Housing companies and small employers are giving residents and staff a fixed parking bay and need somewhere to charge a car there overnight. They want a wall-mounted AC charging point with a socket, so that drivers bring their own cable. A driver identifies himself with a card, plugs in, and can see from the car whether it is charging. Nobody may pull the cable out during a charge. A caretaker with a key must be able to see, test and reset the earth-leakage protection without opening the live enclosure. An electrician must be able to change any electrical unit on site without disconnecting the front.

The charger hangs outdoors in sun and rain. One person installs it, on the hole pattern already drilled in our posts and wall plates.

We are a maker of electrical equipment with our own assembly and test lines. Suppliers in reach do sheet metal, castings, plastics, rubber, machined parts, springs, extrusions, circuit boards and cable sets, and we buy catalogue switchgear.

| Target or limit | Value |
|---|---|
| Volume | 20,000 a year |
| Supply | 230 V, 50 Hz, single phase; 32 A all night at 40 °C |
| Fault level | 6 kA, behind the installer's 40 A circuit breaker |
| Cables from below | 3 × 6 mm², 13 mm across; one data cable |
| Outlet | IEC 62196-2 type 2 socket |
| Wall holes | 180 mm across, 280 mm up, 4.8 mm screws |
| Size with cable entries | at most 280 × 420 × 140 mm |
| Mass | at most 4 kg |
| Weather | IP54 when shut |
| Pushing a plug in | at most 100 N |
| Tug on a locked plug | 250 N outward, or down at 100 mm in front of the socket |
| Uncovering the socket | one hand, at most 20 N; covers itself again |
| Factory cost | at most €240 |

**Design reasoning**

### What the tug does

The tug on a locked plug is the worst load. At 100 mm in front of the rim it acts 113 mm from the panel and 205 mm from the wall.

- At the socket: 250 N × 0.113 m = 28 N·m.
- At the wall: 250 N × 0.205 m = 51 N·m. Over 280 mm of hole spacing that alone would pull the upper fixings with about 183 N.
- On the hanger: 250 N plus 40 N for a 4 kg charger, so 290 N down. Its 30° lip turns this into an outward pull of up to 290 / tan 30° = 502 N, which governs the upper fixings.

### Four choices that set the layout

| Choice | Taken | Alternative | Why it loses |
|---|---|---|---|
| Shell | 3 mm moulded PC-ABS, 0.30 m², 1.0 kg | 1 mm steel, same outline, 2.4 kg | Takes a 3.0 kg charger past the 4 kg limit, and metal blocks the card reader |
| Switching | Catalogue breaker and contactor on rails | Relays on our own power board | The breaker needs a rail anyway, and one welded relay scraps a board |
| Socket carried by | The front cover | Pillars from the back, nearly 90 mm tall | Its seal would have to take up the play of back, gasket and cover |
| Hanging | Hooked plates above, two screws below | Four screws through the back | The installer holds the box while driving them, and four holes need seals |

The cost aim settles the second row. Catalogue units bring their own approvals, so we pay for none of those. It also makes both hanger plates one stamping, used twice.

### Fitting a breaker and a socket into the depth

The breaker stands 68 mm above its rail. I set the back of the upper rail 28.5 mm from the wall, so the breaker's nose comes level with the panel at 104 mm and shows in a window slot 46 mm high. The lower rail sits at 12 mm. The socket's tail hangs in front of it, between low earth terminals, with about 29 mm left for bending 6 mm² wire.

Below the middle the panel falls back by 10°, so the socket drains. The slope also tips an opened lid outward, so that its weight starts it shut.

### Holding the plug, and the current

The socket body's ears are clamped between a surround in front and the cover behind by four 3.5 mm screws. They stand 59 mm apart up and down, so the tug puts 28 N·m / 59 mm / 2 = 237 N on each of the upper two. Ribs up to 20 mm deep lead this from the socket to the cover's skirt. A 4 mm steel pin locks the plug. It bears on about 2.6 mm of wall: 250 / (4 × 2.6) = 24 MPa.

Each contact is a slit bronze sleeve with a steel clip round its fingers. Bronze conducts, and the clip supplies most of the grip. I estimate 9 N a finger for power and 3 N for the pilots. With friction of 0.3, a plug needs (3 × 4 × 9 + 2 × 4 × 3) × 0.3 = 40 N. The earth contact stands 3 mm ahead of line and neutral, so it makes first. The control pilot stands 2 mm behind them and breaks first.

### Keeping rain out without bowing the plastic

Every seal pushes its moulding away, so I keep the large ones soft.

- **Rim:** a 3.5 mm silicone cord pressed to 2.7 mm (23%). The cover lands hard on six pillars, which set that squeeze.
- **Breaker flap:** 2 mm foam on a bead 1.2 mm wide, pressed by 0.6 mm. A quarter-turn lock with a ramped cam draws the flap down.
- **Socket lid:** 5 mm foam pressed by 1.5 mm. Two magnets pull with about 10 N, of which the foam takes 4. They sit 79 mm from the hinge and the thumb at about 91 mm, so opening takes at most 10 × 79 / 91 = 9 N. A torsion spring brings the lid back.

### Opening the front with its wires on

A snapped-on trim hides the six cover screws. With trim and screws off, the cover swings to the right and hangs on two cords. Its leads cross in 145 mm loops, longer than the cords, so the wires carry no weight.

### Materials and processes at 20,000 a year

| Pieces | Material | Process | What it asks of the shape |
|---|---|---|---|
| Tub, cover, trim, window frame, blank, controller case | PC-ABS V0 | Injection moulding; trim painted | Even walls, draft, slides only for side holes |
| Flap, lenses, light bar | PC | Injection moulding | Polished tools, edge gates |
| Surround, lid | PC V0 | Injection moulding | Side pins for the hinge |
| Socket body, retainer | PBT-GF30 V0 | Injection moulding | 0.6° draft in the well |
| Contacts | Phosphor bronze, silvered | Turning, slitting | Round steps, straight slits |
| Contact clips, lid spring | 301 spring steel | Strip curling; wire coiling | Constant strip width; one wire size |
| Hanger plates | Galvanised DX51D | Progressive die | Bend radius of one thickness |
| Rails | Galvanised DX51D | Roll forming | Constant section, slots at one pitch |
| Rim gasket | Silicone | Compression moulding | Room to bulge |
| Flat seals; overlay; pane; keeper cap | Foam; PET; PC; PC-ABS V0 | Steel-rule die | Flat, no thin webs |
| Boards | FR4 | Etched and soldered | Mains kept apart |

Bought: the 40 A 30 mA breaker with shunt trip, contactor with mirror contact, fuse holder, terminals, 6 mA DC sensor, current transformer, plug-lock actuator, display, card reader, quarter-turn lock, gland, grommet, heat probes, lamps, hinge pins, tie saddles, end stops, magnets, O-rings, washers and screws.

### Order of assembly

1. Fit the bracket, gland and grommet to the tub.
2. Load both rails and screw them in. Add sensors, saddles and the controller, then wire the tub.
3. Fit lenses, display, panel board and breaker window to the cover.
4. Screw the socket to the cover and add the actuator. Lead the wires through the retainer, crimp on the contacts and screw the retainer down.
5. Tie the cords and the cover's leads, then test.
6. On site, screw the hanger to the wall, open the box and hang it, drive the lower screws, connect the supply, close the cover on its gasket and snap on the trim.

### Check against the brief

| Target | Verdict |
|---|---|
| 20,000 a year | Met: every made piece has a volume process |
| 32 A all night at 40 °C | To be tested. 20 W lost through 0.22 m² of front and sides at 6 W/m²K gives about 15 K of rise, so 55 °C inside; the makers of the breaker and contactor must first confirm 32 A at that heat |
| 6 kA | To be tested, and only behind the 40 A circuit breaker |
| Cables | Met: M25 gland for 13 mm, M16 grommet |
| Type 2 socket | Drawn to the standard; gauges to be tried |
| Wall holes | Met: 180 × 280 mm |
| One installer | Provided for: the box hangs by itself before its lower screws go in; to be tried |
| Size | Met: 245 × 378 × 123 mm with the gland |
| Mass | Met: 3.0 kg |
| IP54 | To be tested, with lid and flap shut; rain with a plug in and the lid up needs its own test |
| Plug force | Estimated at 40 N; to be tested |
| Tug | Not met yet: 502 N, at a lever of about 14 mm, bends the hanger's two 20 mm wide ears to roughly 450 MPa, past the yield of DX51D. A 3 mm plate instead of 1.5 mm would bring this to about 120 MPa; its lip must then be shortened, or the tub's 8 mm step deepened, to make room. After that the whole path is to be tested, the ribbed cover above all |
| Uncovering the socket | Estimated at 9 N; closing to be tested |
| Sun | To be tested, on the unpainted white cover above all, which still needs a UV-stabilised grade or paint specified |
| Card, locked plug, state seen from the car | Provided for by the reader, a lock pin with 7 mm of stroke, the light bar and two lit arcs; to be tried |
| Protection seen, tested and reset with a key | Met, through the locked flap: toggle and test button stand in the 46 mm slot |
| Units changed with the front connected | Provided for by cords and loops; to be tried |
| €240 | Not costed. Catalogue units and the shared hanger plate serve it |

Weak spots:

- Where the mouldings bow most, I expect the rim cord to keep only about 14% squeeze and the flap's seal 18%. Stiffer seals would bow them more. This stays open until the IP54 test; if water gets in, the cover and window frame must be stiffened.
- The 32 A leads flex each time the cover is opened. Their bending life is still to be asked of the cable supplier.
- The socket's other two phase positions are blind, so this charger stays single-phase.

design.py (build123d, millimetres) builds the pieces and their assembly, and ends with product, the parts list, where each made piece names the folder of its shop programs. Its other words: bodies: what moves as one, the first standing still; joins: how the copies of a body hold; joints: a tree, each at 0 in the pose drawn; after: joints that move first; holds_by: the pair that keeps a setting, or hand, or load; stops: copies that meet at the end of a range; springs: their two ends; cables: drawn only; order: each copy with the way it comes from, and how far; show: about six seconds of the product at work; stands: false if it is held, hung or bolted down; mounted: what a wall, door or bench holds; yearly: how many are made in a year; spec: the ratings, loads, sizes and flows of such a product; harnesses: wires and cables with their ends, holds and runs, cut to length. Part 1 of 2:

FILE: design.py
"""Wall-mounted AC vehicle charger, 230 V 32 A, with a Type 2 socket.

Pieces are drawn as seen from the front: x to the right, y up, z out of the wall.
"""
from collections import namedtuple
from math import asin, cos, degrees, radians, sin, tan

from build123d import *


# Enclosure. An inset is measured inward from the outline.
WIDTH, HEIGHT, DEPTH = 245, 357, 123
CORNER, CORNER_R = (115, 165), 16  # where the outline's four arcs meet
SIDE_R, END_R = ((half ** 2 / bow + bow) / 2 for half, bow in ((CORNER[1], WIDTH / 2 - CORNER[0]), (CORNER[0], HEIGHT / 2 - CORNER[1])))
MIDDLE = 199.2  # of the body, above the floor
WALL, SKIN, THIN = 3, 2.5, 2  # walls of the box, of the trim and socket, of small mouldings
DRAFT, TUB_DRAFT, FINE_DRAFT, PLAY = 1, 1.5, 0.6, 0.3
PIN_TIGHT = 0.03  # of the hinge pins in their seats; the knurls that hold them are drawn plain
SEAM, SHELF = 68, 63  # tub's rim, floor of its groove
GROOVE, CORD, CORD_SQUEEZED = (2.4, 6.6), 3.5, 2.7  # groove's insets and its gasket, of 30 Shore A so that the cover doesn't bow off it
PILLARS = [(80, 156.5, 90), (-80, 156.5, 90), (106.5, 0, 0), (-106.5, 0, 180), (80, -156.5, -90), (-80, -156.5, -90)]  # x, y, way out
PILLAR_TOP = 74
BAY_Y, BAY_W, ENTRY_Z, GLAND_X, DATA_X = -168, 128, 36, -26, 20  # flat for the cable entries; a spanner on the gland's nut clears the rim
GLAND_D, DATA_D, GLAND_H, SUPPLY_D = 25, 16, 30, 13  # IEC 62444 entries and the supply cable
FIX_X, FIX_Y, FIX_PAD = 90, 140, 4  # wall fixings at 180 x 280
WASHER_T, COVER_WASHER, WALL_WASHER = 1.2, (9, 1.5, 1.2), (14, 2.5, 2)  # rubber washers; those under screw heads: across, thick, as squeezed
DUCT_W, DUCT_YS, DUCT_H, DATUM_Y = 10, (-112, 60), 7.5, 118  # ribs that part a data cable from the mains; the rib that places the breaker
STEP_Y, STEP_Z = 70, 8  # the back steps forward over the cleats
CLEAT_L, CLEAT_T, CLEAT_FLAT, CLEAT_LIP, CLEAT_ANGLE, CLEAT_HOLE = 200, 1.5, 20, 12, 30, 5.2
CLEAT_EAR, CLEAT_EYE_Y, CLEAT_RELIEF, BRACKET_X = (20, 26), 16, 4, 60  # ears beside the lip take the wall screws; the screws into the tub stand further in
HANGER_Y = FIX_Y - CLEAT_EYE_Y
BRACKET_Y = HANGER_Y + CLEAT_FLAT / 2 + 4 * CLEAT_T * tan(radians(CLEAT_ANGLE / 2)) + STEP_Z / tan(radians(CLEAT_ANGLE))
Screw = namedtuple("Screw", "d head high pilot clear boss")
ST29, ST35, ST42, ST48 = Screw(2.9, 5.5, 2.4, 2.3, 3.3, 6.2), Screw(3.5, 6.6, 2.9, 2.8, 3.9, 7.2), Screw(4.2, 8, 3.5, 3.4, 4.6, 8.5), Screw(4.8, 9.1, 4, 3.8, 5.4, 10)
PILOT_DEPTH, LONG_PILOT = 9.5, 12

# Front cover and trim
FACE, FOLD_Y, RAMP, RAMP_END = 104, -5, 10, -130  # the panel falls back below the fold, so that the socket drains
BOSS_Z = 93  # ends of the bosses behind the cover
COVER_IN, BARB_Z, BARB_W, BARB_WINDOW, BARB_YS = 2.85, 73, 12, (-0.8, 3.2), (-110, 0, 110)
RIB_X, RIB_YS, RIB_T, RIB_H, RIB_Z = 35.5, (-98, -12), 1.4, 20, SEAM + 2  # ribs that carry the socket to the skirt
TRIM_Z, TRIM_FRONT, TRIM_TILT, BEVEL = SEAM + 0.5, 119, 1.3, 30
Shield = namedtuple("Shield", "top corner knee waist foot sag r")
CREASE = Shield(172, (110.5, 161.5), (116.5, 70), 106.5, (71.5, -168.5), 5, (14, 2))
BRIM = Shield(161, (104.5, 152), (109.5, 70), 99, (73, -140), 0, (11, 5))
PANEL = Shield(156, (100, 147.5), (104.5, 70), 94, (69.5, -127), 0, (8, 4))

# Breaker window, about the middle of its well
WINDOW_AT, WELL = (-48, 71.5), (78, 83, 4)
FRAME_Z, FLOOR_Z, POCKET_Z, RIM_Z, FLAP_Z = 100, 103, 97, 114.6, 119
BEAD, BEAD_H, CAP_T = (1.4, 2.6), 1, 1.5  # sealing bead on the rim, measured from the well; the cap behind the keeper
FLANGE, FLANGE_Y, GASKET_T, FLAP_SEAL_T = (96, 119, 8), 8.5, 1.5, 2
FRAME_SCREWS, FRAME_EAR_R = [(s * x, FLANGE_Y + t * y) for x, y in ((21, 65), (52, 27)) for s in (-1, 1) for t in (-1, 1)], 7  # two on each side of the gasket
MODULE, SLOT_H, SLOT_Y, POCKET_Y = 18, 46, 14.5, -19  # DIN 43880 cover window
FLAP_W, FLAP_PIVOT, FLAP_R, FLAP_SLOPE, FLAP_PIN, FLAP_OPEN = 89.4, (58.5, 110), 5.5, 14, (3, 8), 145.4  # the trim ends its swing; let go, it falls shut against the rain
LUG_X, LUG_W, LUG_R = 40, 4.4, 3
LOCK_Y, LOCK_HEAD, LOCK_D, LOCK_FLATS, LOCK_L, CAM_L, KEEPER_R = -29.5, 18, 16, 13.5, 14, 14, 19
KEEPER_Z, CAM_WING = FLAP_Z - LOCK_L - 0.2, (8, 4.6)  # the cam's lead-in, wide and deep

# Display, about the middle of the overlay
DISPLAY_AT, OVERLAY, OVERLAY_T = (47, 74), (79, 96, 5), 0.25
SCREEN, SCREEN_Y, PANE, PANE_T = (64, 37, 1), 18.5, (70, 43, 2), 2
LENS, LENS_XS, LENS_Y = (6.5, 3, 0.6), (-1, 13, 27), 43.5  # a web of 3 stays above the lenses
BAR, BAR_Y = (72, 4.6), 63.5
PCB, PANEL_BOARD, PANEL_BOARD_Y = 1.6, (86, 118), 11
PANEL_SCREWS, READER, READER_AT = [(x, y) for x in (-38, 38) for y in (-43, 54)], (38, 28, 1), (18, -24)
HEADER_H, HEADER_IN = 2, 1.5  # the modules' low pin headers, and how far they stand from the edge

# Socket, about its axis, from the face of the ramp
SOCKET_DOWN, SEAT = 58.5, 1  # along the ramp from the fold; the gasket as squeezed
SURROUND_R, SURROUND_FLAT, SURROUND_Z, SURROUND_DRAFT, RECESS_Z = 50.5, 48, 19, 4.5, 6.5
LID_R, TAB_W, LID_PIVOT, KNUCKLE_R, CHEEK, LID_PIN, PIN_WAY = 37.5, 30, (41, 15.2), 4, 3.5, (3, 50), 4.5
LID_OPEN = 182  # it comes to rest on the flap's lower edge
LID_ARC_Y, LID_ARC_R, LID_LABEL, THUMB_Y, THUMB_R = 51, 31.5, (36, 20.5, 5), -50.5, 7
CATCH_Y, MAGNET, MAGNET_BOSS, MAGNET_SKIN, LID_SEAL_T = -38, (10, 3), 13.5, 1, 5  # two magnets draw the lid shut with 10 N, of which the seal takes 4
CATCH_Z = SURROUND_Z - SKIN - MAGNET[1]
EAR, SPACER, SPACER_R = (94.4, 17, 5), (5.8, 12, 2.8), 41.7  # the body's two crossed pairs of ears, and their feet on the cover
GASKET_R, DRAIN = 39, (8, 1.5)  # the surround's rim bears on the cover outside the gasket, and drains at its foot
ARC_R, ARC_W, ARC_SPAN, LAMP_D, LAMP_SEAT = 44, 3.4, 47, 5, -3
SPRING_WIRE, SPRING_R, SPRING_PITCH, SPRING_TURNS, SPRING_X = 0.6, 2.1, 0.75, 20.75, -6.5
SPRING_FOOT, SPRING_ARM, SPRING_HOOK, SPRING_BEND = 12.5, 7.5, 5.5, 1.5
HOOK_AT = (LID_PIVOT[0] - SPRING_ARM, LID_PIVOT[1] - SPRING_R)
MOUTH_Z, MOUTH_R, MOUTH_FLAT, MOUTH_DEPTH, TUBE_DOWN = 13, 26.05, 19.05, 35.5, 8  # IEC 62196-2 type 2 female
BODY_END, RETAINER_END, BOLT_Z, BOLT_D, BOLT_L, BOLT_STROKE = -34, -45, -11, 4, 20, 7
MOUTH_LEAD, BOLT_SEAL, PROBE, PROBE_Y = 1.2, (10, 1.5, 0.9), (3, 10), 6.2  # the lock's seal: across, thick, sunk; heat probes beside L1 and N
Contact = namedtuple("Contact", "tube pin bore relief sleeve collar barrel tail wire crimp slit clip_t seat clip_arc preload")
POWER, PILOT = Contact(14, 6, 5.9, 6.3, 8, 10.5, 5.2, 13, 3.5, 9, 0.8, 0.25, 7.7, 320, 20), Contact(9.5, 3, 3.1, None, 4.4, 6.5, 2, 6, 0.9, 5, 0.5, 0.15, 4.2, 310, 30)
SLEEVE_L, FINGER_L, COLLAR_L, BAND_L, RUN_OUT, LEAD_IN = 26, 20, 4, 5, 1, 0.4
CLIP_W, CLIP_DOWN, CLIP_PLAY, CLIP_LEG, RING_CORD, RING_GROOVE = 4, 1, 0.2, 0.3, 1.5, (2, 1)  # spring clip round the fingers; O-ring in the collar, its groove wide and deep
POLES = {"PE": (0, 0, 2.5, POWER), "L1": (16, 0, -0.5, POWER), "N": (-16, 0, -0.5, POWER),
         "CP": (-8, 11.2, -2.5, PILOT), "PP": (8, 11.2, -0.5, PILOT)}  # earth makes first, the control pilot last
BLIND_POLES, PROBES = [(8, -13.9), (-8, -13.9)], [(POLES[pole][0], PROBE_Y) for pole in ("L1", "N")]  # one phase: L2 and L3 are empty
SOCKET_SCREWS = [Rot(0, 0, turn) * Pos(SPACER_R, 0) for turn in (45, 135, 225, 315)]
RETAINER_SCREWS = [(x, y) for x in (-20.5, 20.5) for y in (-12, 12)]
ACTUATOR_W, ACTUATOR_TOP, ACTUATOR_SCREWS = 30, 43, [(-9, 34), (9, 34)]

# Rails and what stands on them
RAIL_L, RAIL_W, RAIL_TROUGH, RAIL_H, RAIL_T, RAIL_R = 200, 35, 27, 7.5, 1, 0.8  # IEC 60715 hat rail
RAIL_SLOT, RAIL_PITCH, RAIL_SCREW_X, FOOT_W = (15, 5.3), 25, 92, 35.3
UPPER, LOWER = (WINDOW_AT[1] + SLOT_Y, 28.5), (-68, 12)  # y and z of the rails' backs
Unit = namedtuple("Unit", "w h shoulder nose depth")
BREAKER, CONTACTOR, TERMINAL, STOP = Unit(35.6, 85, 44, 45, 68), Unit(35.6, 85, 44, 45, 60), Unit(10.2, 47.7, 31.5, 33.4, 42), Unit(6, 44, 20, 24, 28)
FUSE, MIRROR, TRIP = CONTACTOR._replace(w=17.8, h=78), CONTACTOR._replace(w=8.8), CONTACTOR._replace(w=17.8)
MAIN_Z, COIL_Z, COIL_PITCH, TERMINAL_Z, ENTRY_DEPTH = 24, 37, 7.5, 23, 4  # wire entries over the rail's face
BREAKER_X, TOGGLE_X, TOGGLE_PIVOT, TOGGLE_TURN, TEST_AT = WINDOW_AT[0] + MODULE, -6.5, (-9, 65.5), 80, (-7.5, 15.5)
TRIP_X, BOND_X = BREAKER_X - (BREAKER.w + TRIP.w) / 2, BREAKER_X - TRIP.w - (BREAKER.w + TERMINAL.w) / 2
EARTH_X = RIB_X  # a low earth terminal stands under each of the cover's ribs
FUSE_X, NEUTRAL_X, LINE_X = -EARTH_X - (TERMINAL.w + FUSE.w) / 2, -EARTH_X - FUSE.w - TERMINAL.w, -EARTH_X - FUSE.w - 2 * TERMINAL.w
MIRROR_X, CONTACTOR_X = EARTH_X + (TERMINAL.w + MIRROR.w) / 2, EARTH_X + MIRROR.w + (TERMINAL.w + CONTACTOR.w) / 2
CASE_W, CASE_H, CASE_BOARD_Z, HOOD_H, HOOD_Z, CONTROL_BOARD = 96, 88, 8, 56, 36, (90, 82)
CASE_X = BREAKER_X + BREAKER.w / 2 + STOP.w + CASE_W / 2
CASE_SCREWS, HOOK_XS, HOOK_W, HOOK_REACH = [(x, y) for x in (-41, 41) for y in (-34, 34)], (-28, 28), 14, 1.3
CASE_POSTS, BEAM_L = [(-12, -30), (12, 30)], 60
LEAK_AT, CT_AT, SENSOR_Z, SENSOR_EARS = (6, 0), (42, 8), 17, (-21.5, 21.5)
LEAK_RING, CT_RING = (32, 17), (22, 10)  # outside and window
# The cover swings open to the right and hangs there on two cords. Its wires cross in loops between pairs of saddles, longer than the cords
SWING_X, SWING_YS, SADDLE_H, SADDLE_EYE, LOOP_L = 99, (-111, 24, 122), 7, (7.75, 4), 145
SADDLES = [*((SWING_X, y, z) for y, z in zip(SWING_YS, (15, UPPER[1], UPPER[1]))), (-84, 10, UPPER[1]), (-92, 120, UPPER[1]), (DATA_X, -132, 15)]
COVER_SADDLES = [*(Pos(SWING_X, y, z) for y, z in zip(SWING_YS, (74, BOSS_Z, BOSS_Z))), Pos(55, -138, 71) * Rot(0, 0, 90)]
RAIL_SCREWS = [(x, y, z) for y, z in (UPPER, LOWER) for x in (-RAIL_SCREW_X, RAIL_SCREW_X)]
FITTING_SCREWS = [(x, y + e, UPPER[1]) for x, y in (LEAK_AT, CT_AT) for e in SENSOR_EARS] + SADDLES

# Places on the box
WINDOW, DISPLAY = Pos(*WINDOW_AT), Pos(*DISPLAY_AT)
SOCKET = Pos(0, FOLD_Y, FACE) * Rot(RAMP, 0, 0) * Pos(0, -SOCKET_DOWN)
ENTRY = Pos(0, BAY_Y) * Rot(90 + TUB_DRAFT, 0, 0) * Pos(0, ENTRY_Z)
BARBS = [Rot(0, 0, side) * Pos(WIDTH / 2 - SIDE_R, 0) * Rot(0, 0, degrees(asin(y / SIDE_R))) * Pos(SIDE_R, 0, BARB_Z) for side in (0, 180) for y in BARB_YS]
CUT, KEEP = Mode.SUBTRACT, Mode.INTERSECT
ON_BASE, ABOVE, BELOW = (Align.CENTER, Align.CENTER, Align.MIN), (Align.CENTER, Align.MIN), (Align.CENTER, Align.MAX)
level, side = Plane.XY.offset, Plane.YZ.offset


def peg(d, z0, z1, draft=0, mode=Mode.ADD):
    """A round boss or hole, d across at z0, that widens by its draft toward z1."""
    radii = (d / 2, d / 2 + abs(z1 - z0) * tan(radians(draft)))
    with Locations((0, 0, min(z0, z1))):
        if draft:
            Cone(*(radii if z1 > z0 else radii[::-1]), abs(z1 - z0), align=ON_BASE, mode=mode)
        else:
            Cylinder(d / 2, abs(z1 - z0), align=ON_BASE, mode=mode)


def block(w, y0, y1, z0, z1, mode=Mode.ADD):
    """A block, w wide about x = 0."""
    with Locations((0, (y0 + y1) / 2, (z0 + z1) / 2)):
        Box(w, abs(y1 - y0), abs(z1 - z0), mode=mode)


def rounded(size, z=0, y=0, x=0, grow=0):
    """A rectangle (width, height, corner radius), grown all round."""
    with BuildSketch(level(z)) as sketch, Locations((x, y)):
        RectangleRounded(size[0] + 2 * grow, size[1] + 2 * grow, size[2] + grow)
    return sketch.sketch


def flatted(r, flat, z, grow=0):
    """A circle with a flat on top."""
    with BuildSketch(level(z)) as sketch:
        Circle(r + grow)
        with Locations((0, flat + grow)):
            Rectangle(3 * r, r, align=ABOVE, mode=CUT)
    return sketch.sketch


def outline(inset):
    """The box's outline: four arcs with round corners."""
    with BuildSketch() as sketch:
        Rectangle(2 * WIDTH, 2 * HEIGHT)
        for s in (1, -1):
            for centre, r in (((s * (SIDE_R - WIDTH / 2), 0), SIDE_R), ((0, s * (END_R - HEIGHT / 2)), END_R)):
                with Locations(Location(centre, 45)):
                    Circle(r - inset, mode=KEEP)
        fillet(sketch.vertices(), CORNER_R - inset)
    return sketch.sketch


def hull(inset, z0, z1, draft=DRAFT):
    """The outline at z0, drawn out to z1; it narrows on the way."""
    with BuildPart() as body:
        loft([Pos(0, 0, z0) * outline(inset), Pos(0, 0, z1) * outline(inset + abs(z1 - z0) * tan(radians(draft)))], ruled=True)
    return body.part


def shield(s, grow=0):
    """One of the trim's shield-shaped edges."""
    right = [s.corner, s.knee, (s.waist, FOLD_Y), s.foot]
    left = [(-x, y) for x, y in right]
    with BuildSketch() as sketch:
        with BuildLine():
            ThreePointArc(right[0], (0, s.top), left[0])
            Polyline(left)
            ThreePointArc(left[-1], (0, s.foot[1] - s.sag), right[-1]) if s.sag else Line(left[-1], right[-1])
            Polyline(right[::-1])
        make_face()
        if grow:
            offset(amount=grow, kind=Kind.INTERSECTION)
        foot, _, knee, corner = sketch.vertices().group_by(Axis.Y, tol_digits=2)
        for pair, r in ((corner, s.r[0]), (knee, 100), (foot, s.r[1])):
            fillet([v for v in sketch.vertices() if abs(v.Y - pair[0].Y) < 0.01], r + grow)
    return sketch.face()


def tub_body(wall):
    """The tub as a solid, or the room inside a wall of that thickness."""
    with BuildPart() as body:
        add(hull(GROOVE[1] + wall, SEAM, wall, TUB_DRAFT))
        fillet(body.edges().group_by(Axis.Z)[0], 1.5 * WALL - wall)
        with BuildSketch():  # flutes under the cover's screws, and the bay for the cables
            with Locations(*[Location((x, y), way) for x, y, way in PILLARS]), Locations((15, 0)):
                SlotCenterToCenter(30, 8.5 + 2 * wall)
            add(rounded((BAY_W, 40, 5), y=BAY_Y - 20, grow=wall))
        extrude(amount=SHELF - WALL + wall, taper=TUB_DRAFT, mode=CUT)
        with BuildSketch(Plane.YZ), Locations((STEP_Y - wall / 2, wall)):
            Polygon((-6, 0), (HEIGHT, 0), (HEIGHT, STEP_Z), (0, STEP_Z), align=None)
        extrude(amount=WIDTH, both=True, mode=CUT)
    return body.part


def make_tub():
    with BuildPart() as tub:
        add(tub_body(0))
        add(hull(0, SEAM, SHELF - WALL, TUB_DRAFT))
        add(tub_body(WALL), mode=CUT)
        with BuildPart(mode=CUT):  # gasket groove
            add(hull(GROOVE[0], SEAM, SHELF))
            add(hull(GROOVE[1] + 0.1, SHELF, SEAM), mode=CUT)
        with Locations(*[p[:2] for p in PILLARS]):
            peg(ST42.boss, PILLAR_TOP, SHELF, DRAFT)
            peg(ST42.pilot + 0.1, PILLAR_TOP, SHELF, -FINE_DRAFT, CUT)
        for x, y, top in RAIL_SCREWS + FITTING_SCREWS:  # stand-offs, cored from behind
            back, on_rail = STEP_Z if y > STEP_Y else 0, (x, y, top) in RAIL_SCREWS
            floor = top - (PILOT_DEPTH if on_rail else LONG_PILOT)
            if on_rail:  # a rib across the back of the rail's trough keeps it from rocking
                extrude(rounded((2.2, RAIL_TROUGH - 3, 0.8), back + WALL, y, x), top - back - WALL, taper=FINE_DRAFT)
            with Locations((x, y)):
                peg(ST42.boss + 0.5, top, back + WALL, DRAFT)
                peg(ST42.pilot + 0.1, top, floor, -FINE_DRAFT, CUT)
                if floor - SKIN > back:
                    peg(4, floor - SKIN, back, DRAFT, CUT)
        with Locations((-BRACKET_X, BRACKET_Y, STEP_Z), (BRACKET_X, BRACKET_Y, STEP_Z)):  # blind bosses for the bracket
            peg(ST42.boss, 15, WALL, DRAFT)
            peg(ST42.pilot + 0.1, 0, 12.5, -FINE_DRAFT, CUT)
        with Locations((-FIX_X, -FIX_Y), (FIX_X, -FIX_Y)):
            peg(22, FIX_PAD, WALL, 60)
            peg(ST48.clear, 0, FIX_PAD, mode=CUT)
        for x in (DATA_X - DUCT_W / 2, DATA_X + DUCT_W / 2):  # duct that leads a data cable behind the lower rail
            extrude(rounded((1.6, DUCT_YS[1] - DUCT_YS[0], 0.5), WALL, sum(DUCT_YS) / 2, x), DUCT_H, taper=DRAFT)
        rail_face = UPPER[1] + RAIL_H  # pushed against this rib, the breaker is in line with its window
        extrude(rounded((1.5, 14, 0.5), rail_face, DATUM_Y, BREAKER_X + BREAKER.w / 2 + 0.85), STEP_Z + WALL - rail_face, taper=-FINE_DRAFT)
        for x, d in ((GLAND_X, GLAND_D), (DATA_X, DATA_D)):  # gland holes M25 and M16
            with Locations(Pos((ENTRY * Pos(x, 0, -WALL / 2)).position) * Rot(90, 0, 0)):
                peg(d + PLAY, -WALL, WALL, mode=CUT)
    return tub.part


def make_rim_gasket():
    path = outline(sum(GROOVE) / 2).wire()
    with BuildPart() as gasket:
        with BuildSketch(Plane(path @ 0, z_dir=path % 0)):
            Circle(CORD / 2)
        sweep(path=path)
    return gasket.part


def make_cleat():
    with BuildPart() as cleat:
        with BuildSketch(Plane.YZ):
            with BuildLine():
                Line((-CLEAT_FLAT, 0), (0, 0))
                bend = JernArc((0, 0), (1, 0), 2 * CLEAT_T, CLEAT_ANGLE)
                lip = PolarLine(bend @ 1, CLEAT_LIP, CLEAT_ANGLE)
                Polyline((-CLEAT_FLAT, 0), (-CLEAT_FLAT, CLEAT_T), (0, CLEAT_T))
                inner = JernArc((0, CLEAT_T), (1, 0), CLEAT_T, CLEAT_ANGLE)
                Line(PolarLine(inner @ 1, CLEAT_LIP, CLEAT_ANGLE) @ 1, lip @ 1)
            make_face()
        extrude(amount=CLEAT_L / 2 - CLEAT_EAR[0], both=True)
        with GridLocations(CLEAT_L - CLEAT_EAR[0], 0, 2, 1):
            block(CLEAT_EAR[0], -CLEAT_FLAT, CLEAT_EAR[1], 0, CLEAT_T)
        with BuildSketch(), Locations((0, CLEAT_LIP - CLEAT_RELIEF)), GridLocations(CLEAT_L - 2 * CLEAT_EAR[0] - CLEAT_RELIEF, 0, 2, 1):
            SlotOverall(2 * CLEAT_LIP, CLEAT_RELIEF, rotation=90)
        extrude(amount=STEP_Z, mode=CUT)
        with Locations(*[(s * x, y) for s in (1, -1) for x, y in ((FIX_X, CLEAT_EYE_Y), (BRACKET_X, -CLEAT_FLAT / 2))]):
            Hole(CLEAT_HOLE / 2)
    return cleat.part


def behind_face(depth):
    """All that lies so far or further behind the cover's folded face."""
    low = FACE - (FOLD_Y - RAMP_END) * tan(radians(RAMP))
    with BuildPart() as room:
        with BuildSketch(Plane.YZ) as profile:
            with Locations((0, -depth)):
                Polygon((HEIGHT, 0), (HEIGHT, FACE), (FOLD_Y, FACE), (RAMP_END, low), (-HEIGHT, low), (-HEIGHT, 0), align=None)
            fillet(profile.vertices().filter_by_position(Axis.X, FOLD_Y - 1, FOLD_Y + 1), 100)
        extrude(amount=WIDTH, both=True)
    return room.part


def cover_room(wall):
    with BuildPart() as room:
        add(hull(COVER_IN + wall - 0.2, SHELF, FACE))
        add(behind_face(wall), mode=KEEP)
    return room.part


def on_ramp(place):
    """The middle of the cover's wall, under a point of the socket."""
    return Pos((SOCKET * place * Pos(0, 0, -WALL / 2)).position)


def make_cover():
    back = FACE - WALL
    with BuildPart() as cover:
        add(hull(COVER_IN, BARB_Z, FACE + 1))
        add(hull(COVER_IN, BARB_Z, SHELF + CORD_SQUEEZED, 2))  # tongue on the gasket
        add(cover_room(WALL), mode=CUT)
        with Locations(*[p[:2] for p in PILLARS]):  # screw wells under the trim
            peg(12.6, PILLAR_TOP, FACE + 1, FINE_DRAFT)
            peg(COVER_WASHER[0] + 0.6, PILLAR_TOP + WALL, FACE + 1, FINE_DRAFT, CUT)
            peg(ST42.clear, PILLAR_TOP, FACE, mode=CUT)
        with BuildPart():  # ribs round the socket
            across = [rounded((WIDTH, RIB_T, 0.5), RIB_Z, y) for y in RIB_YS]
            upright = [rounded((RIB_T, HEIGHT / 2, 0.5), RIB_Z, RIB_YS[1] - HEIGHT / 4, x) for x in (-RIB_X, RIB_X)]
            for rib in across + upright:
                extrude(rib, FACE - RIB_Z, taper=-FINE_DRAFT)
            add(cover_room(WALL - 1), mode=KEEP)
            add(behind_face(WALL + RIB_H), mode=CUT)
        with Locations(*COVER_SADDLES):
            peg(ST42.boss, 0, PILOT_DEPTH, DRAFT)
            peg(ST42.pilot, 0, PILOT_DEPTH - 1, mode=CUT)
        add(behind_face(0), mode=KEEP)
        with BuildSketch(*[Plane(b * Rot(90, 0, 0)) for b in BARBS]):  # barbs for the trim, sloped both ways so that it levers off
            Polygon((-4, -2.2), (-1.8, 0), (-1.8, 0.5), (-3, 2.9), (-4, 2.9), align=None)
        extrude(amount=BARB_W / 2 - 0.5, both=True)
        extrude(WINDOW * rounded(WELL, back, grow=WALL + 0.5), WALL, mode=CUT)
        with Locations(WINDOW * Pos(-LUG_X, FLAP_PIVOT[0]), WINDOW * Pos(LUG_X, FLAP_PIVOT[0])):
            block(LUG_W + 1, -LUG_R - 0.5, LUG_R + 0.5, back, FACE, CUT)
        with BuildSketch(Plane(DISPLAY).offset(back)):
            add(rounded(SCREEN, y=SCREEN_Y, grow=0.5))
            add([rounded(LENS, x=x, y=LENS_Y, grow=0.1) for x in LENS_XS])
            with Locations((0, BAR_Y)):
                SlotOverall(BAR[0] + 0.2, BAR[1] + 0.2)
        extrude(amount=WALL, mode=CUT)
        extrude(DISPLAY * rounded(PANE, FACE, SCREEN_Y, grow=0.2), -PANE_T, mode=CUT)
        with Locations(*[WINDOW * Pos(*p) for p in FRAME_SCREWS], *[DISPLAY * Pos(*p) for p in PANEL_SCREWS]):
            peg(ST29.boss, BOSS_Z, back, DRAFT)
            peg(ST29.pilot, BOSS_Z, back + 0.6, mode=CUT)
        with Locations(*[on_ramp(p) for p in SOCKET_SCREWS]):  # holes in the ramp lie along the mould's pull
            peg(ST35.clear + 0.5, -WALL, WALL, mode=CUT)
        with Locations(*[on_ramp(Pos(x, 0)) for x in (-ARC_R, ARC_R)]):  # seats in which the lamps are bonded
            peg(LAMP_D + 3.5, LAMP_SEAT, 0, DRAFT)
            peg(LAMP_D + 0.1, LAMP_SEAT, WALL, mode=CUT)
        extrude(on_ramp(Pos()) * flatted(MOUTH_R, MOUTH_FLAT, 0, SKIN + PLAY), 3 * WALL, both=True, mode=CUT)
    return cover.part


def trim_body(wall):
    """The trim as a solid ring, or the room inside a wall of that thickness."""
    front, grow, drop = Pos(0, 0, TRIM_FRONT) * Rot(-TRIM_TILT, 0, 0), 1.1 * wall, 60
    fold = Axis((0, FOLD_Y, 0), (1, 0, 0))
    lip = shield(PANEL._replace(top=PANEL.top + grow, corner=(PANEL.corner[0] + grow, PANEL.corner[1] + grow), knee=(PANEL.knee[0] + grow, PANEL.knee[1]),
                                waist=PANEL.waist + grow, foot=(PANEL.foot[0] + 0.8 * grow, PANEL.foot[1] - grow), r=(PANEL.r[0] + grow, PANEL.r[1] + grow)))
    folded = Wire([e.rotate(fold, RAMP) if e.center().Y < FOLD_Y else e for e in lip.edges()])
    with BuildPart() as body:
        loft([Pos(0, 0, -grow) * front * f for f in (shield(CREASE), Pos(0, 0, -drop) * shield(CREASE, drop / tan(radians(BEVEL))))], ruled=True)
        add(hull(wall, TRIM_Z, TRIM_Z + drop), mode=KEEP)
        if not wall:
            skirt = body.faces().filter_by(lambda f: abs(f.normal_at().Z) < 0.1).edges()
            fillet([e for e in body.faces().filter_by(lambda f: f.normal_at().Z > 0.1).edges() if e in skirt], WALL)
        brim = shield(BRIM, grow).outer_wire()
        add(Solid.make_loft([front * Pos(0, 0, 0.2) * brim, Pos(0, 0, FACE - 1) * folded, Pos(0, 0, SHELF) * lip.outer_wire()], ruled=True), mode=CUT)
    return body.part


def make_trim():
    with BuildPart() as trim:
        add(trim_body(0))
        add(trim_body(SKIN), mode=CUT)
        with BuildPart(mode=CUT):  # the inner flanks end on the cover
            add(hull(2 * WALL, 0, DEPTH))
            add(behind_face(0), mode=KEEP)
        with Locations(*[b.position for b in BARBS]):  # windows for the cover's barbs
            block(9, -BARB_W / 2, BARB_W / 2, *BARB_WINDOW, CUT)
        with Locations((-40, -HEIGHT / 2, TRIM_Z), (40, -HEIGHT / 2, TRIM_Z)):  # notches to lever it off
            block(10, 0, 6, 0, 1.5, CUT)
    return trim.part


def make_window_frame():
    foot = -WELL[1] / 2
    with BuildPart() as frame:
        with BuildSketch(level(FRAME_Z)):  # flange behind the cover
            add(rounded(FLANGE, y=FLANGE_Y))
            with Locations(*FRAME_SCREWS):
                Circle(FRAME_EAR_R)
        extrude(amount=-SKIN)
        extrude(rounded(WELL, FRAME_Z, grow=WALL + 0.25), RIM_Z - FRAME_Z, taper=DRAFT)
        extrude(rounded((WELL[0], POCKET_Y - foot, 1), FRAME_Z, (POCKET_Y + foot) / 2, grow=THIN), POCKET_Z - THIN - FRAME_Z)
        with BuildPart(mode=CUT):  # the well, deeper at the lock
            extrude(rounded(WELL, RIM_Z), POCKET_Z - RIM_Z, taper=DRAFT)
            block(WELL[0], POCKET_Y, WELL[1], POCKET_Z, FLOOR_Z, CUT)
        extrude(rounded((WELL[0] - 1, -foot - POCKET_Y - THIN, 3), FRAME_Z - SKIN, (POCKET_Y + THIN - foot) / 2), FLOOR_Z - THIN - FRAME_Z + SKIN, taper=DRAFT, mode=CUT)
        for r, z0, z1, mode in ((KEEPER_R, POCKET_Z - THIN, KEEPER_Z + THIN, Mode.ADD), (KEEPER_R - 1.6, POCKET_Z - THIN, KEEPER_Z, CUT)):
            with BuildSketch(level(z0)):  # arched keeper over the cam, walled down to the cap that shuts it
                with Locations((0, LOCK_Y)):
                    Circle(r)
                with Locations((0, POCKET_Y - 0.5 * (mode == CUT))):
                    Rectangle(2 * r, r, align=ABOVE, mode=KEEP)
            extrude(amount=z1 - z0, taper=DRAFT, mode=mode)
        with Locations((MODULE, SLOT_Y)):
            block(2 * MODULE + PLAY, -SLOT_H / 2, SLOT_H / 2, FRAME_Z, FLOOR_Z, CUT)
        extrude(rounded((2 * MODULE + PLAY, SLOT_H, 0.1), FLOOR_Z - THIN, SLOT_Y, MODULE, 1), 1, taper=45, mode=CUT)  # lead-in for the breaker
        for x in (-MODULE / 4, -3 * MODULE / 4):  # a rib behind each strip
            extrude(rounded((1.5, SLOT_H + 6, 0.5), FLOOR_Z - THIN, SLOT_Y + 2, x), FRAME_Z - SKIN - FLOOR_Z + THIN, taper=DRAFT)
        with BuildSketch(level(RIM_Z)):  # a narrow bead keeps the seal's force low
            add(rounded(WELL, grow=BEAD[1]))
            add(rounded(WELL, grow=BEAD[0]), mode=CUT)
        extrude(amount=BEAD_H)
        with Locations((-1.5 * MODULE, SLOT_Y)):
            block(MODULE, -SLOT_H / 2, SLOT_H / 2, FRAME_Z, FLOOR_Z, CUT)
        with Locations((-MODULE / 2, SLOT_Y)):  # scores of two blanking strips
            block(0.6, -SLOT_H / 2, SLOT_H / 2, FLOOR_Z - 0.6, FLOOR_Z, CUT)
            for s in (1, -1):
                block(MODULE, s * SLOT_H / 2, s * (SLOT_H / 2 - 0.6), FLOOR_Z - 0.6, FLOOR_Z, CUT)
        for x in (-LUG_X, LUG_X):  # hinge lugs
            with BuildPart():
                with BuildSketch(side(x)), Locations(FLAP_PIVOT):
                    Circle(LUG_R)
                    Polygon((-LUG_R, 0), (-LUG_R - 0.2, -10), (LUG_R + 0.2, -10), (LUG_R, 0), align=None)
                    Circle((FLAP_PIN[0] - PIN_TIGHT) / 2, mode=CUT)
                extrude(amount=LUG_W, both=True)
                extrude(rounded((LUG_W + 0.3, 4 * LUG_R, 1), FRAME_Z, FLAP_PIVOT[0], x), RIM_Z - FRAME_Z, taper=DRAFT, mode=KEEP)
        with Locations(*FRAME_SCREWS):  # cups over the cover's bosses
            peg(ST29.boss + 0.6 + 2 * THIN, BOSS_Z - THIN, FRAME_Z, DRAFT)
            peg(ST29.boss + 0.6, BOSS_Z, FRAME_Z, DRAFT, CUT)
            Hole(ST29.clear / 2, DEPTH)
    return frame.part


def make_keeper_cap():
    with BuildPart() as cap:
        with BuildSketch() as sketch:
            Circle(KEEPER_R + 0.5)
            Rectangle(3 * KEEPER_R, 2 * KEEPER_R, align=BELOW, mode=CUT)
            fillet(sketch.vertices().group_by(Axis.Y)[0], 2)
        extrude(amount=CAP_T)
    return cap.part


def make_window_gasket():
    with BuildPart() as gasket:
        extrude(rounded(FLANGE), GASKET_T)
        extrude(rounded((FLANGE[0] - 9, FLANGE[1] - 9, 3)), GASKET_T, mode=CUT)
    return gasket.part


def flap_body(wall):
    rim, (y, z), r = (FLAP_W - WELL[0]) / 2 - wall, FLAP_PIVOT, FLAP_R - wall
    brow = (y + r * sin(radians(FLAP_SLOPE)), z + r * cos(radians(FLAP_SLOPE)))
    knee = (brow[0] - (FLAP_Z - wall - brow[1]) / tan(radians(FLAP_SLOPE)), FLAP_Z - wall)
    with BuildPart() as body:
        with BuildSketch(Plane.YZ):
            Polygon((-WELL[1], z - FLAP_R), (y, z - FLAP_R), brow, knee, (-WELL[1], knee[1]), align=None)
            with Locations(FLAP_PIVOT):
                Circle(r)
                if wall:
                    Rectangle(4 * FLAP_R, FLAP_R, align=BELOW)
        extrude(amount=FLAP_W, both=True)
        extrude(rounded((WELL[0], 2 * WELL[1], WELL[2]), z - FLAP_R - 1, WELL[1] / 2, grow=rim), 20, taper=DRAFT, mode=KEEP)
    return body.part


def make_flap():
    with BuildPart() as flap:
        add(flap_body(0))
        add(flap_body(THIN), mode=CUT)
        with Locations((-LUG_X, *FLAP_PIVOT), (LUG_X, *FLAP_PIVOT)):  # notches that pass the lugs
            block(LUG_W + 0.6, -THIN, FLAP_R, 0, 2 * FLAP_R, CUT)
        with Locations(Pos(0, *FLAP_PIVOT) * Rot(0, 90, 0)):
            Hole(FLAP_PIN[0] / 2 + 0.1)
        with Locations((0, LOCK_Y, FLAP_Z)):  # guard ring round the lock
            peg(24, 1.5, 0, 15)
            peg(20, 0, 1.5, 15, CUT)
        extrude(Pos(0, LOCK_Y, FLAP_Z) * lock_section(0.2), -THIN, mode=CUT)
    return flap.part


def make_flap_seal():
    with BuildPart() as seal:
        extrude(rounded(WELL, grow=WALL + 0.4), FLAP_SEAL_T)
        extrude(rounded(WELL, grow=-0.2), FLAP_SEAL_T, mode=CUT)
    return seal.part


def make_blank():
    half, wide = SLOT_H / 2 - 0.15, MODULE - PLAY
    with BuildPart() as blank:
        with BuildSketch():
            Rectangle(wide, 2 * half)
            Rectangle(7, 2 * half + 2)  # it laps the frame on all four sides
            Rectangle(wide + 2, 2 * half - 5)
        extrude(amount=THIN, taper=DRAFT)
        with BuildSketch(side(-wide / 2), side(wide / 2 - 4)):  # barbed legs
            Polygon((half - 1.3, 0), (half - 1.1, -4), (half - 0.3, -4), (half + 0.55, -2.5), (half + 0.55, -THIN - 0.05), (half, -THIN - 0.05), (half, 0), align=None)
            mirror(about=Plane.YZ)
        extrude(amount=4)
    return blank.part


def make_overlay():
    with BuildPart() as overlay:
        with BuildSketch():
            add(rounded(OVERLAY))
            add([rounded(SCREEN, y=SCREEN_Y), *[rounded(LENS, x=x, y=LENS_Y) for x in LENS_XS]], mode=CUT)
        extrude(amount=OVERLAY_T)
    return overlay.part


def make_pane():
    with BuildPart() as pane:
        extrude(rounded(PANE), PANE_T)
    return pane.part


def make_lens():
    with BuildPart() as lens:
        extrude(rounded(LENS), WALL + OVERLAY_T, taper=DRAFT)
        extrude(rounded((LENS[0] + 3, *LENS[1:])), BOSS_Z + 1.8 - FACE + WALL, taper=DRAFT)  # light pipe
    return lens.part


def make_light_bar():
    with BuildPart() as bar:
        with BuildSketch():
            SlotOverall(*BAR)
        extrude(amount=WALL + 0.5, taper=DRAFT)
        extrude(rounded((BAR[0] + 6, BAR[1] + 5, 2)), -1.5)  # flange
        for x in (-15.5, 15.5):
            extrude(rounded((22, 2.2, 0.5), -1.5, x=x), WALL, taper=DRAFT, mode=CUT)
    return bar.part


def board(size, y, holes):
    with BuildPart() as pcb:
        extrude(rounded((*size, 2), y=y), PCB)
        with Locations(*holes):
            Hole(1.6)
    return pcb.part


def make_panel_board():
    with BuildPart() as pcb:
        add(board(PANEL_BOARD, PANEL_BOARD_Y, PANEL_SCREWS))
        with Locations(DISPLAY.inverse() * WINDOW), Locations(*FRAME_SCREWS[-2:]):  # notches that pass the window frame's ears
            Hole(FRAME_EAR_R + 1)
    return pcb.part


def make_control_board():
    return board(CONTROL_BOARD, 0, CASE_SCREWS)


def arc_slot(grow, z):
    with BuildSketch(level(z)) as sketch:
        with BuildLine(mode=Mode.PRIVATE):
            arc = CenterArc((0, 0), ARC_R, -ARC_SPAN / 2, ARC_SPAN)
        SlotArc(arc, ARC_W + 2 * grow)
    return sketch.sketch


def surround_body(wall):
    gap, heel = PLAY + wall, LID_PIVOT[0] + KNUCKLE_R
    with BuildPart() as body:
        peg(2 * (SURROUND_R - wall), 0, SURROUND_Z - wall, -SURROUND_DRAFT)
        if not wall:
            fillet(body.edges().group_by(Axis.Z)[-1], 1)
        split(bisect_by=Plane(Pos(0, SURROUND_FLAT - wall) * Rot(90 + SURROUND_DRAFT, 0, 0)))
        peg(2 * (LID_R + gap), RECESS_Z - wall, SURROUND_Z, SURROUND_DRAFT, CUT)
        for top, floor in ((heel + 0.1, RECESS_Z), (2 * heel, LID_PIVOT[1] - KNUCKLE_R - 0.5)):  # way for the lid's tabs, shut and open
            with BuildSketch(level(SURROUND_Z)), Locations((0, top + gap)):
                Rectangle(TAB_W + 2 * gap + PLAY, 4 * SURROUND_R, align=BELOW)
            extrude(amount=floor - wall - SURROUND_Z, taper=DRAFT, mode=CUT)
    return body.part


def make_surround():
    with BuildPart() as surround:
        add(surround_body(0))
        add(surround_body(SKIN), mode=CUT)
        with Locations(*SOCKET_SCREWS):
            peg(ST35.boss, RECESS_Z - SKIN, SURROUND_Z - SKIN, FINE_DRAFT)
            peg(ST35.pilot + 0.2, RECESS_Z - SKIN, SURROUND_Z - SKIN, -FINE_DRAFT, CUT)
        extrude(flatted(MOUTH_R, MOUTH_FLAT, RECESS_Z, SKIN + PLAY), -SKIN, mode=CUT)
        for turn in (0, 180):
            extrude(Rot(0, 0, turn) * arc_slot(0.1, SURROUND_Z), -SKIN, mode=CUT)
        with Locations(Pos(0, *LID_PIVOT) * Rot(0, 90, 0)):
            Hole((LID_PIN[0] - PIN_TIGHT) / 2)
            for s in (1, -1):
                peg(PIN_WAY, s * LID_PIN[1] / 2, s * SURROUND_R, mode=CUT)
        with Locations((0, CATCH_Y)):  # the lid shuts on this boss, which takes a magnet from behind
            peg(MAGNET_BOSS, CATCH_Z, RECESS_Z, DRAFT)
            peg(MAGNET[0] + 0.1, CATCH_Z - MAGNET_SKIN, RECESS_Z - SKIN, FINE_DRAFT, CUT)
        block(DRAIN[0], -SURROUND_R, CATCH_Y, 0, DRAIN[1], CUT)
        with Locations((SPRING_X, LID_PIVOT[0] - SPRING_R)):
            Hole(SPRING_WIRE / 2 + 0.15)
    return surround.part


def lid_body(wall):
    y, z = LID_PIVOT
    with BuildPart() as body:
        with BuildSketch(level(z)):
            Circle(SURROUND_R - 2 - wall)
            with Locations((0, THUMB_Y + 3 * THUMB_R)):
                Circle(3 * THUMB_R - wall)
            with Locations((0, y)):
                Rectangle(TAB_W - 2 * wall, 3 * LID_R, align=BELOW, mode=KEEP)
            Circle(LID_R - wall)
        extrude(amount=SURROUND_Z - z - wall, taper=DRAFT)
        with BuildSketch(Plane.YZ), Locations(LID_PIVOT):  # knuckle, hollow for the spring
            Circle(SPRING_R + 0.55 if wall else KNUCKLE_R)
        extrude(amount=TAB_W / 2 - 0.15 - wall, both=True)
    return body.part


def make_lid():
    with BuildPart() as lid:
        add(lid_body(0))
        with BuildSketch(side(TAB_W / 2 - CHEEK)), Locations(HOOK_AT):  # ear for the spring's hook
            Polygon((-2.3, SPRING_R), (-2, -1.7), (SPRING_ARM, -1.7), (SPRING_ARM, SPRING_R), align=None)
        extrude(amount=CHEEK - 0.15)
        with BuildPart(mode=CUT):
            add(lid_body(SKIN))
            block(TAB_W, 0, SURROUND_R, 0, LID_PIVOT[1])
            for s in (1, -1):  # cheeks for the pin and the spring
                extrude(rounded((CHEEK + 0.4, 21, 0.5), SURROUND_Z, HOOK_AT[0] + 7.5, s * (TAB_W - CHEEK + 0.4) / 2), RECESS_Z - SURROUND_Z, taper=DRAFT, mode=CUT)
        with Locations(Pos(0, *LID_PIVOT) * Rot(0, 90, 0)):
            Hole(LID_PIN[0] / 2 + 0.1)
        with Locations(Pos(0, *HOOK_AT) * Rot(0, 90, 0)):
            Hole(SPRING_WIRE / 2 + 0.15)
        with Locations((SPRING_X, *LID_PIVOT)):  # the knuckle is notched to swing past the spring's foot
            block(1.4, 1.2, KNUCKLE_R, 0, KNUCKLE_R, CUT)
        with Locations((0, CATCH_Y, CATCH_Z)):  # cup for the magnet
            peg(MAGNET_BOSS, 0, MAGNET[1], DRAFT)
            peg(MAGNET[0] + 0.1, 0, MAGNET[1], mode=CUT)
        with BuildPart():  # thumb rest
            with Locations((0, THUMB_Y + 4, SURROUND_Z - 12)):
                Sphere(13.8)
            with Locations((0, THUMB_Y + 3 * THUMB_R)):
                peg(6 * THUMB_R - 0.6, SURROUND_Z + 3, SURROUND_Z - 1, DRAFT, KEEP)
        with BuildSketch(level(SURROUND_Z)):  # two arcs and the label field
            with Locations((0, LID_ARC_Y), (0, -LID_ARC_Y)):
                Circle(LID_ARC_R + 0.6)
                Circle(LID_ARC_R - 0.6, mode=CUT)
            add(rounded(LID_LABEL))
        extrude(amount=-0.6, mode=CUT)
    return lid.part


def make_lid_seal():
    with BuildPart() as seal:
        extrude(flatted(MOUTH_R, MOUTH_FLAT, 0, SKIN + 1.5), LID_SEAL_T)
    return seal.part


def make_lid_spring():
    high = SPRING_TURNS * SPRING_PITCH
    with BuildPart() as spring:
        with BuildLine():
            coil = Helix(SPRING_PITCH, high, SPRING_R, lefthand=True)
        with BuildSketch(Plane(coil @ 0, z_dir=coil % 0)):
            Circle(SPRING_WIRE / 2)
        sweep(is_frenet=True)
        with Locations(Pos(SPRING_R, 0) * Rot(-90, 0, 0)):
            peg(SPRING_WIRE - 0.02, -0.1, SPRING_FOOT)
        with BuildLine():
            arm = FilletPolyline((-0.1, SPRING_R, high), (SPRING_ARM, SPRING_R, high), (SPRING_ARM, SPRING_R, high + SPRING_HOOK), radius=SPRING_BEND)
        with BuildSketch(Plane(arm @ 0, z_dir=arm % 0)):
            Circle(SPRING_WIRE / 2 - 0.01)
        sweep()
    return spring.part


def make_arc_lens():
    with BuildPart() as lens:
        extrude(arc_slot(0, 0), SKIN + 0.3, taper=DRAFT)
        extrude(arc_slot(0.9, 0), -1.5)  # flange
    return lens.part


def make_socket_body():  # IEC 62196-2 type 2 female
    floor, end = MOUTH_Z - MOUTH_DEPTH, MOUTH_Z - TUBE_DOWN
    with BuildPart() as body:
        with BuildSketch(level(SEAT)):
            add(flatted(MOUTH_R, MOUTH_FLAT, 0, 11.5))
            add([Rot(0, 0, turn) * rounded(EAR) for turn in (45, -45)])
        extrude(amount=RECESS_Z - SKIN - SEAT)
        for place in SOCKET_SCREWS:  # the screws clamp the ears hard between surround and cover
            extrude(place * rounded(SPACER), SEAT)
        with Locations(*SOCKET_SCREWS):
            peg(ST35.clear, 0, RECESS_Z, mode=CUT)
        for z in (MOUTH_Z, floor - SKIN):
            extrude(flatted(MOUTH_R, MOUTH_FLAT, SEAT, SKIN), z - SEAT, taper=FINE_DRAFT)
        extrude(flatted(MOUTH_R, MOUTH_FLAT, MOUTH_Z), -MOUTH_DEPTH, taper=FINE_DRAFT, mode=CUT)
        chamfer(body.faces().sort_by(Axis.Z)[-1].inner_wires()[0].edges(), MOUTH_LEAD)
        with Locations(*BLIND_POLES):
            peg(POWER.tube, floor, end, -FINE_DRAFT)
            peg(POWER.pin + 0.5, floor, end, FINE_DRAFT, CUT)
        for x, y, front, c in POLES.values():
            with Locations((x, y)):
                peg(c.tube, floor, end, -FINE_DRAFT)
                peg(c.tube, floor, BODY_END, -FINE_DRAFT)
                peg(c.sleeve + 0.6, end - THIN, front - SLEEVE_L, FINE_DRAFT, CUT)
                peg(c.collar + PLAY, front - SLEEVE_L, BODY_END, FINE_DRAFT, CUT)
                peg(c.pin + 0.5, end - THIN, end, 10, CUT)
        with Locations(*RETAINER_SCREWS):
            peg(ST29.boss, BODY_END, floor - SKIN, DRAFT)
            peg(ST29.pilot + 0.2, BODY_END, floor - SKIN, -FINE_DRAFT, CUT)
        with Locations(Pos(0, MOUTH_FLAT, BOLT_Z) * Rot(-90, 0, 0)):
            peg(BOLT_D + 0.4, -1, WALL, mode=CUT)
    return body.part


def make_retainer():
    with BuildPart() as retainer:
        with BuildSketch(level(BODY_END)):
            add(flatted(MOUTH_R, MOUTH_FLAT, 0, THIN))
            add(rounded((ACTUATOR_W, ACTUATOR_TOP, 3), y=ACTUATOR_TOP / 2))
            with Locations(*RETAINER_SCREWS, *ACTUATOR_SCREWS):
                Circle(ST29.clear / 2, mode=CUT)
        extrude(amount=-SKIN)
        for x, y, front, c in POLES.values():  # a spigot behind each collar, a shroud over each crimp
            top = front - SLEEVE_L - COLLAR_L
            with Locations((x, y)):
                peg(c.collar, BODY_END, top, -DRAFT)
                peg(c.collar, BODY_END, RETAINER_END, -DRAFT)
                peg(c.barrel + 0.6, RETAINER_END, top, FINE_DRAFT, CUT)
        with Locations(*PROBES):  # pockets for the heat probes
            peg(2 * PROBE[0], BODY_END, RETAINER_END, -DRAFT)
            peg(PROBE[0] + 0.1, BODY_END - SKIN, RETAINER_END, FINE_DRAFT, CUT)
    return retainer.part


def make_socket_gasket():
    with BuildPart() as gasket:
        with BuildSketch():
            Circle(GASKET_R)
            add([Rot(0, 0, turn) * rounded(EAR, grow=0.6) for turn in (45, -45)])
            add(flatted(MOUTH_R, MOUTH_FLAT, 0, SKIN + 0.1), mode=CUT)
            add([place * rounded(SPACER) for place in SOCKET_SCREWS], mode=CUT)
        extrude(amount=GASKET_T)
    return gasket.part


def contact(c):
    """Four spring fingers, a collar and a crimp barrel; the mouth is at z = 0."""
    end = -SLEEVE_L - COLLAR_L - c.tail
    with BuildPart() as sleeve:
        peg(c.sleeve, 0, -SLEEVE_L)
        peg(c.collar, -SLEEVE_L, -SLEEVE_L - COLLAR_L)
        peg(c.barrel, -SLEEVE_L, end)
        with BuildSketch(Plane.XZ):  # grooves for the clip and the O-ring
            with Locations((c.sleeve / 2, -CLIP_DOWN)):
                Rectangle(c.sleeve - c.seat, CLIP_W + CLIP_PLAY, align=BELOW)
            with Locations((c.collar / 2, -SLEEVE_L - COLLAR_L / 2)):
                Rectangle(2 * RING_GROOVE[1], RING_GROOVE[0])
        revolve(axis=Axis.Z, mode=CUT)
        peg(c.bore, 0, -FINGER_L - RUN_OUT, mode=CUT)
        if c.relief:  # the pin touches only a band at the fingers' tips
            with BuildSketch(Plane.XZ):
                Polygon((0, -BAND_L), (0, -FINGER_L), (c.relief / 2, -FINGER_L), (c.relief / 2, -BAND_L - RUN_OUT), (c.bore / 2, -BAND_L), align=None)
            revolve(axis=Axis.Z, mode=CUT)
        peg(c.bore, -LEAD_IN, 0, 45, CUT)
        peg(c.wire, end, end + c.crimp, mode=CUT)
        with Locations(Rot(0, 0, 0), Rot(0, 0, 90)):
            block(c.collar, -c.slit / 2, c.slit / 2, 0, -FINGER_L, CUT)
    return sleeve.part


def make_power_contact():
    return contact(POWER)


def make_pilot_contact():  # the bore clears the pin at the fingers' roots; the clip closes their tips to 2.7
    return contact(PILOT)


def clip(c):
    """The spring band that keeps a contact's fingers on the pin: about 9 N a finger for power, 3 N for a pilot."""
    with BuildPart() as band:
        with BuildSketch(Plane.XZ), Locations(((c.seat + c.clip_t) / 2, 0)):
            Rectangle(c.clip_t, CLIP_W, align=ABOVE)
        revolve(axis=Axis.Z, revolution_arc=c.clip_arc)
        extrude(band.faces().sort_by(SortBy.AREA)[:2], CLIP_LEG)
    return band.part


def make_power_clip():
    return clip(POWER)


def make_pilot_clip():
    return clip(PILOT)


def make_rail():  # IEC 60715 hat rail 35 x 7.5
    web, lip, low, high = (RAIL_TROUGH - RAIL_T) / 2, RAIL_W / 2, RAIL_T / 2, RAIL_H - RAIL_T / 2
    with BuildPart() as rail:
        with BuildSketch(Plane.YZ):
            with BuildLine():
                FilletPolyline((-lip, high), (-web, high), (-web, low), (web, low), (web, high), (lip, high), radius=RAIL_R + RAIL_T / 2)
            trace(line_width=RAIL_T)
        extrude(amount=RAIL_L / 2, both=True)
        with BuildSketch(), GridLocations(RAIL_PITCH, 0, RAIL_L // RAIL_PITCH, 1):
            SlotOverall(*RAIL_SLOT)
        extrude(amount=RAIL_T, mode=CUT)
    return rail.part

def make_controller_base():  # foot for the IEC 60715 rail
    top, edge, slot = CASE_BOARD_Z + PCB, FOOT_W / 2, -RAIL_T - 0.15
    with BuildPart() as base:
        extrude(rounded((CASE_W, CASE_H, 4), top), -top, taper=DRAFT)
        extrude(rounded((CASE_W, CASE_H, 4), top, grow=-THIN), THIN - top, taper=DRAFT, mode=CUT)
        with Locations(*CASE_SCREWS):
            peg(ST29.boss, CASE_BOARD_Z, THIN, DRAFT)
            peg(ST29.pilot, CASE_BOARD_Z, 1.4, mode=CUT)
        with Locations(*CASE_POSTS):
            peg(3, CASE_BOARD_Z, THIN, DRAFT)
        with Locations(*[(x, edge) for x in HOOK_XS]):  # fixed hooks, each under a window
            block(HOOK_W, 0, SKIN, -WALL, 0)
            block(HOOK_W, -HOOK_REACH, 0, -WALL, slot)
            block(HOOK_W + 1, -WALL, 0, 0, THIN, CUT)
        with BuildPart(mode=CUT), Locations((0, -edge)):  # the catch hangs on a beam that is cut free from the floor
            block(BEAM_L, -THIN - SKIN, WALL, 0, THIN)
            extrude(rounded((HOOK_W, CASE_H, 1), top, -edge - CASE_H / 2), -top, taper=DRAFT)
            block(BEAM_L, -THIN, 0, 0, THIN, CUT)
        with Locations((0, -edge)):  # a screwdriver draws it back by its tail
            block(HOOK_W - 4, edge - CASE_H / 2 - 7, 0, 0, THIN)
            block(5, edge - CASE_H / 2 - 4.5, edge - CASE_H / 2 - 2, 0, THIN, CUT)
        extrude(rounded((CASE_W - 8, THIN, 0.5), y=-edge - THIN / 2), -4, taper=DRAFT)  # a rib stiffens the beam against the pull of a plug
        with BuildSketch(Plane.YZ), Locations((-edge, 0)):
            Polygon((0, 0), (-THIN / 2, 0), (-THIN / 2, -4), (-0.3, -4), (HOOK_REACH, slot - 0.5), (HOOK_REACH, slot), (0, slot), align=None)
        extrude(amount=HOOK_W / 2 - 2, both=True)
    return base.part


def make_controller_hood():
    foot = CASE_BOARD_Z + PCB
    with BuildPart() as hood:
        extrude(rounded((CASE_W, CASE_H, 4), foot), THIN)
        extrude(rounded((CASE_W, HOOD_H, 3), foot + THIN), HOOD_Z - foot - THIN, taper=DRAFT)
        extrude(rounded((CASE_W, HOOD_H, 3), foot, grow=-THIN), HOOD_Z - foot - THIN, taper=DRAFT, mode=CUT)
        block(CASE_W - 23, -CASE_H, CASE_H, foot, foot + WALL, CUT)  # open over both rows of connectors
        with Locations(*CASE_SCREWS):
            Hole(ST29.clear / 2)
        with GridLocations(8, 0, 9, 1):  # vents
            block(2, -15, 15, HOOD_Z - THIN, HOOD_Z, CUT)
    return hood.part


# Bought parts

def screw(size, length):
    with BuildPart() as pan:
        with BuildSketch(Plane.XZ):
            Polygon((0, -length), (0.1 * size.d, -length), (size.d / 2, 0.8 * size.d - length), (size.d / 2, 0), (size.head / 2, 0),
                    (size.head / 2, 0.58 * size.high), (0.33 * size.head, size.high), (0, size.high), align=None)
        revolve(axis=Axis.Z)
        with Locations(Rot(0, 0, 0), Rot(0, 0, 90)):
            block(size.d, -0.4, 0.4, size.high / 2, size.high, CUT)
    return pan.part


def rod(d, length, bore=0):
    with BuildPart() as pin:
        peg(d, 0, length)
        if bore:
            Hole(bore / 2)
    return pin.part


def o_ring(bore):
    with BuildPart() as ring:
        Torus((bore + RING_CORD) / 2, RING_CORD / 2)
    return ring.part


def lock_section(play):
    with BuildSketch() as sketch:
        Circle((LOCK_D + play) / 2)
        Rectangle(LOCK_FLATS + play, 2 * LOCK_D, mode=KEEP)
    return sketch.sketch


def make_lock_barrel():
    with BuildPart() as barrel:
        peg(LOCK_HEAD, SEAT, 3)
        chamfer(barrel.edges().group_by(Axis.Z)[-1], 1)
        extrude(Pos(0, 0, SEAT) * lock_section(0), -SEAT - LOCK_L)
        Hole(5.55)
    return barrel.part


def make_lock_spindle():
    with BuildPart() as spindle:
        peg(11, KEEPER_Z - FLAP_Z, -4)
        extrude(rounded((6, 6, 0.6), -4), 6)  # square for the key
        peg(3, 0.5, 2, mode=CUT)
    return spindle.part


def make_lock_cam():  # with its screw
    with BuildPart() as cam:
        with BuildSketch(Plane.XZ):  # the bent wing runs under the keeper first, and draws the flap onto its seal
            Polygon((-5, -THIN), (0, -THIN), (CAM_WING[0], -CAM_WING[1] - THIN), (CAM_WING[0], -CAM_WING[1]), (0, 0), (-5, 0), align=None)
        extrude(amount=CAM_L, dir=(0, 1, 0))
        peg(2 * CAM_L, 0, -CAM_L, mode=KEEP)
        peg(11, 0, -THIN)
        peg(7, 0, -4.5)
    return cam.part


def nut(flats, bore, high):
    with BuildPart() as hexagon:
        with BuildSketch():
            RegularPolygon(flats / 2, 6, major_radius=False)
            Circle(bore / 2, mode=CUT)
        extrude(amount=-high)
    return hexagon.part
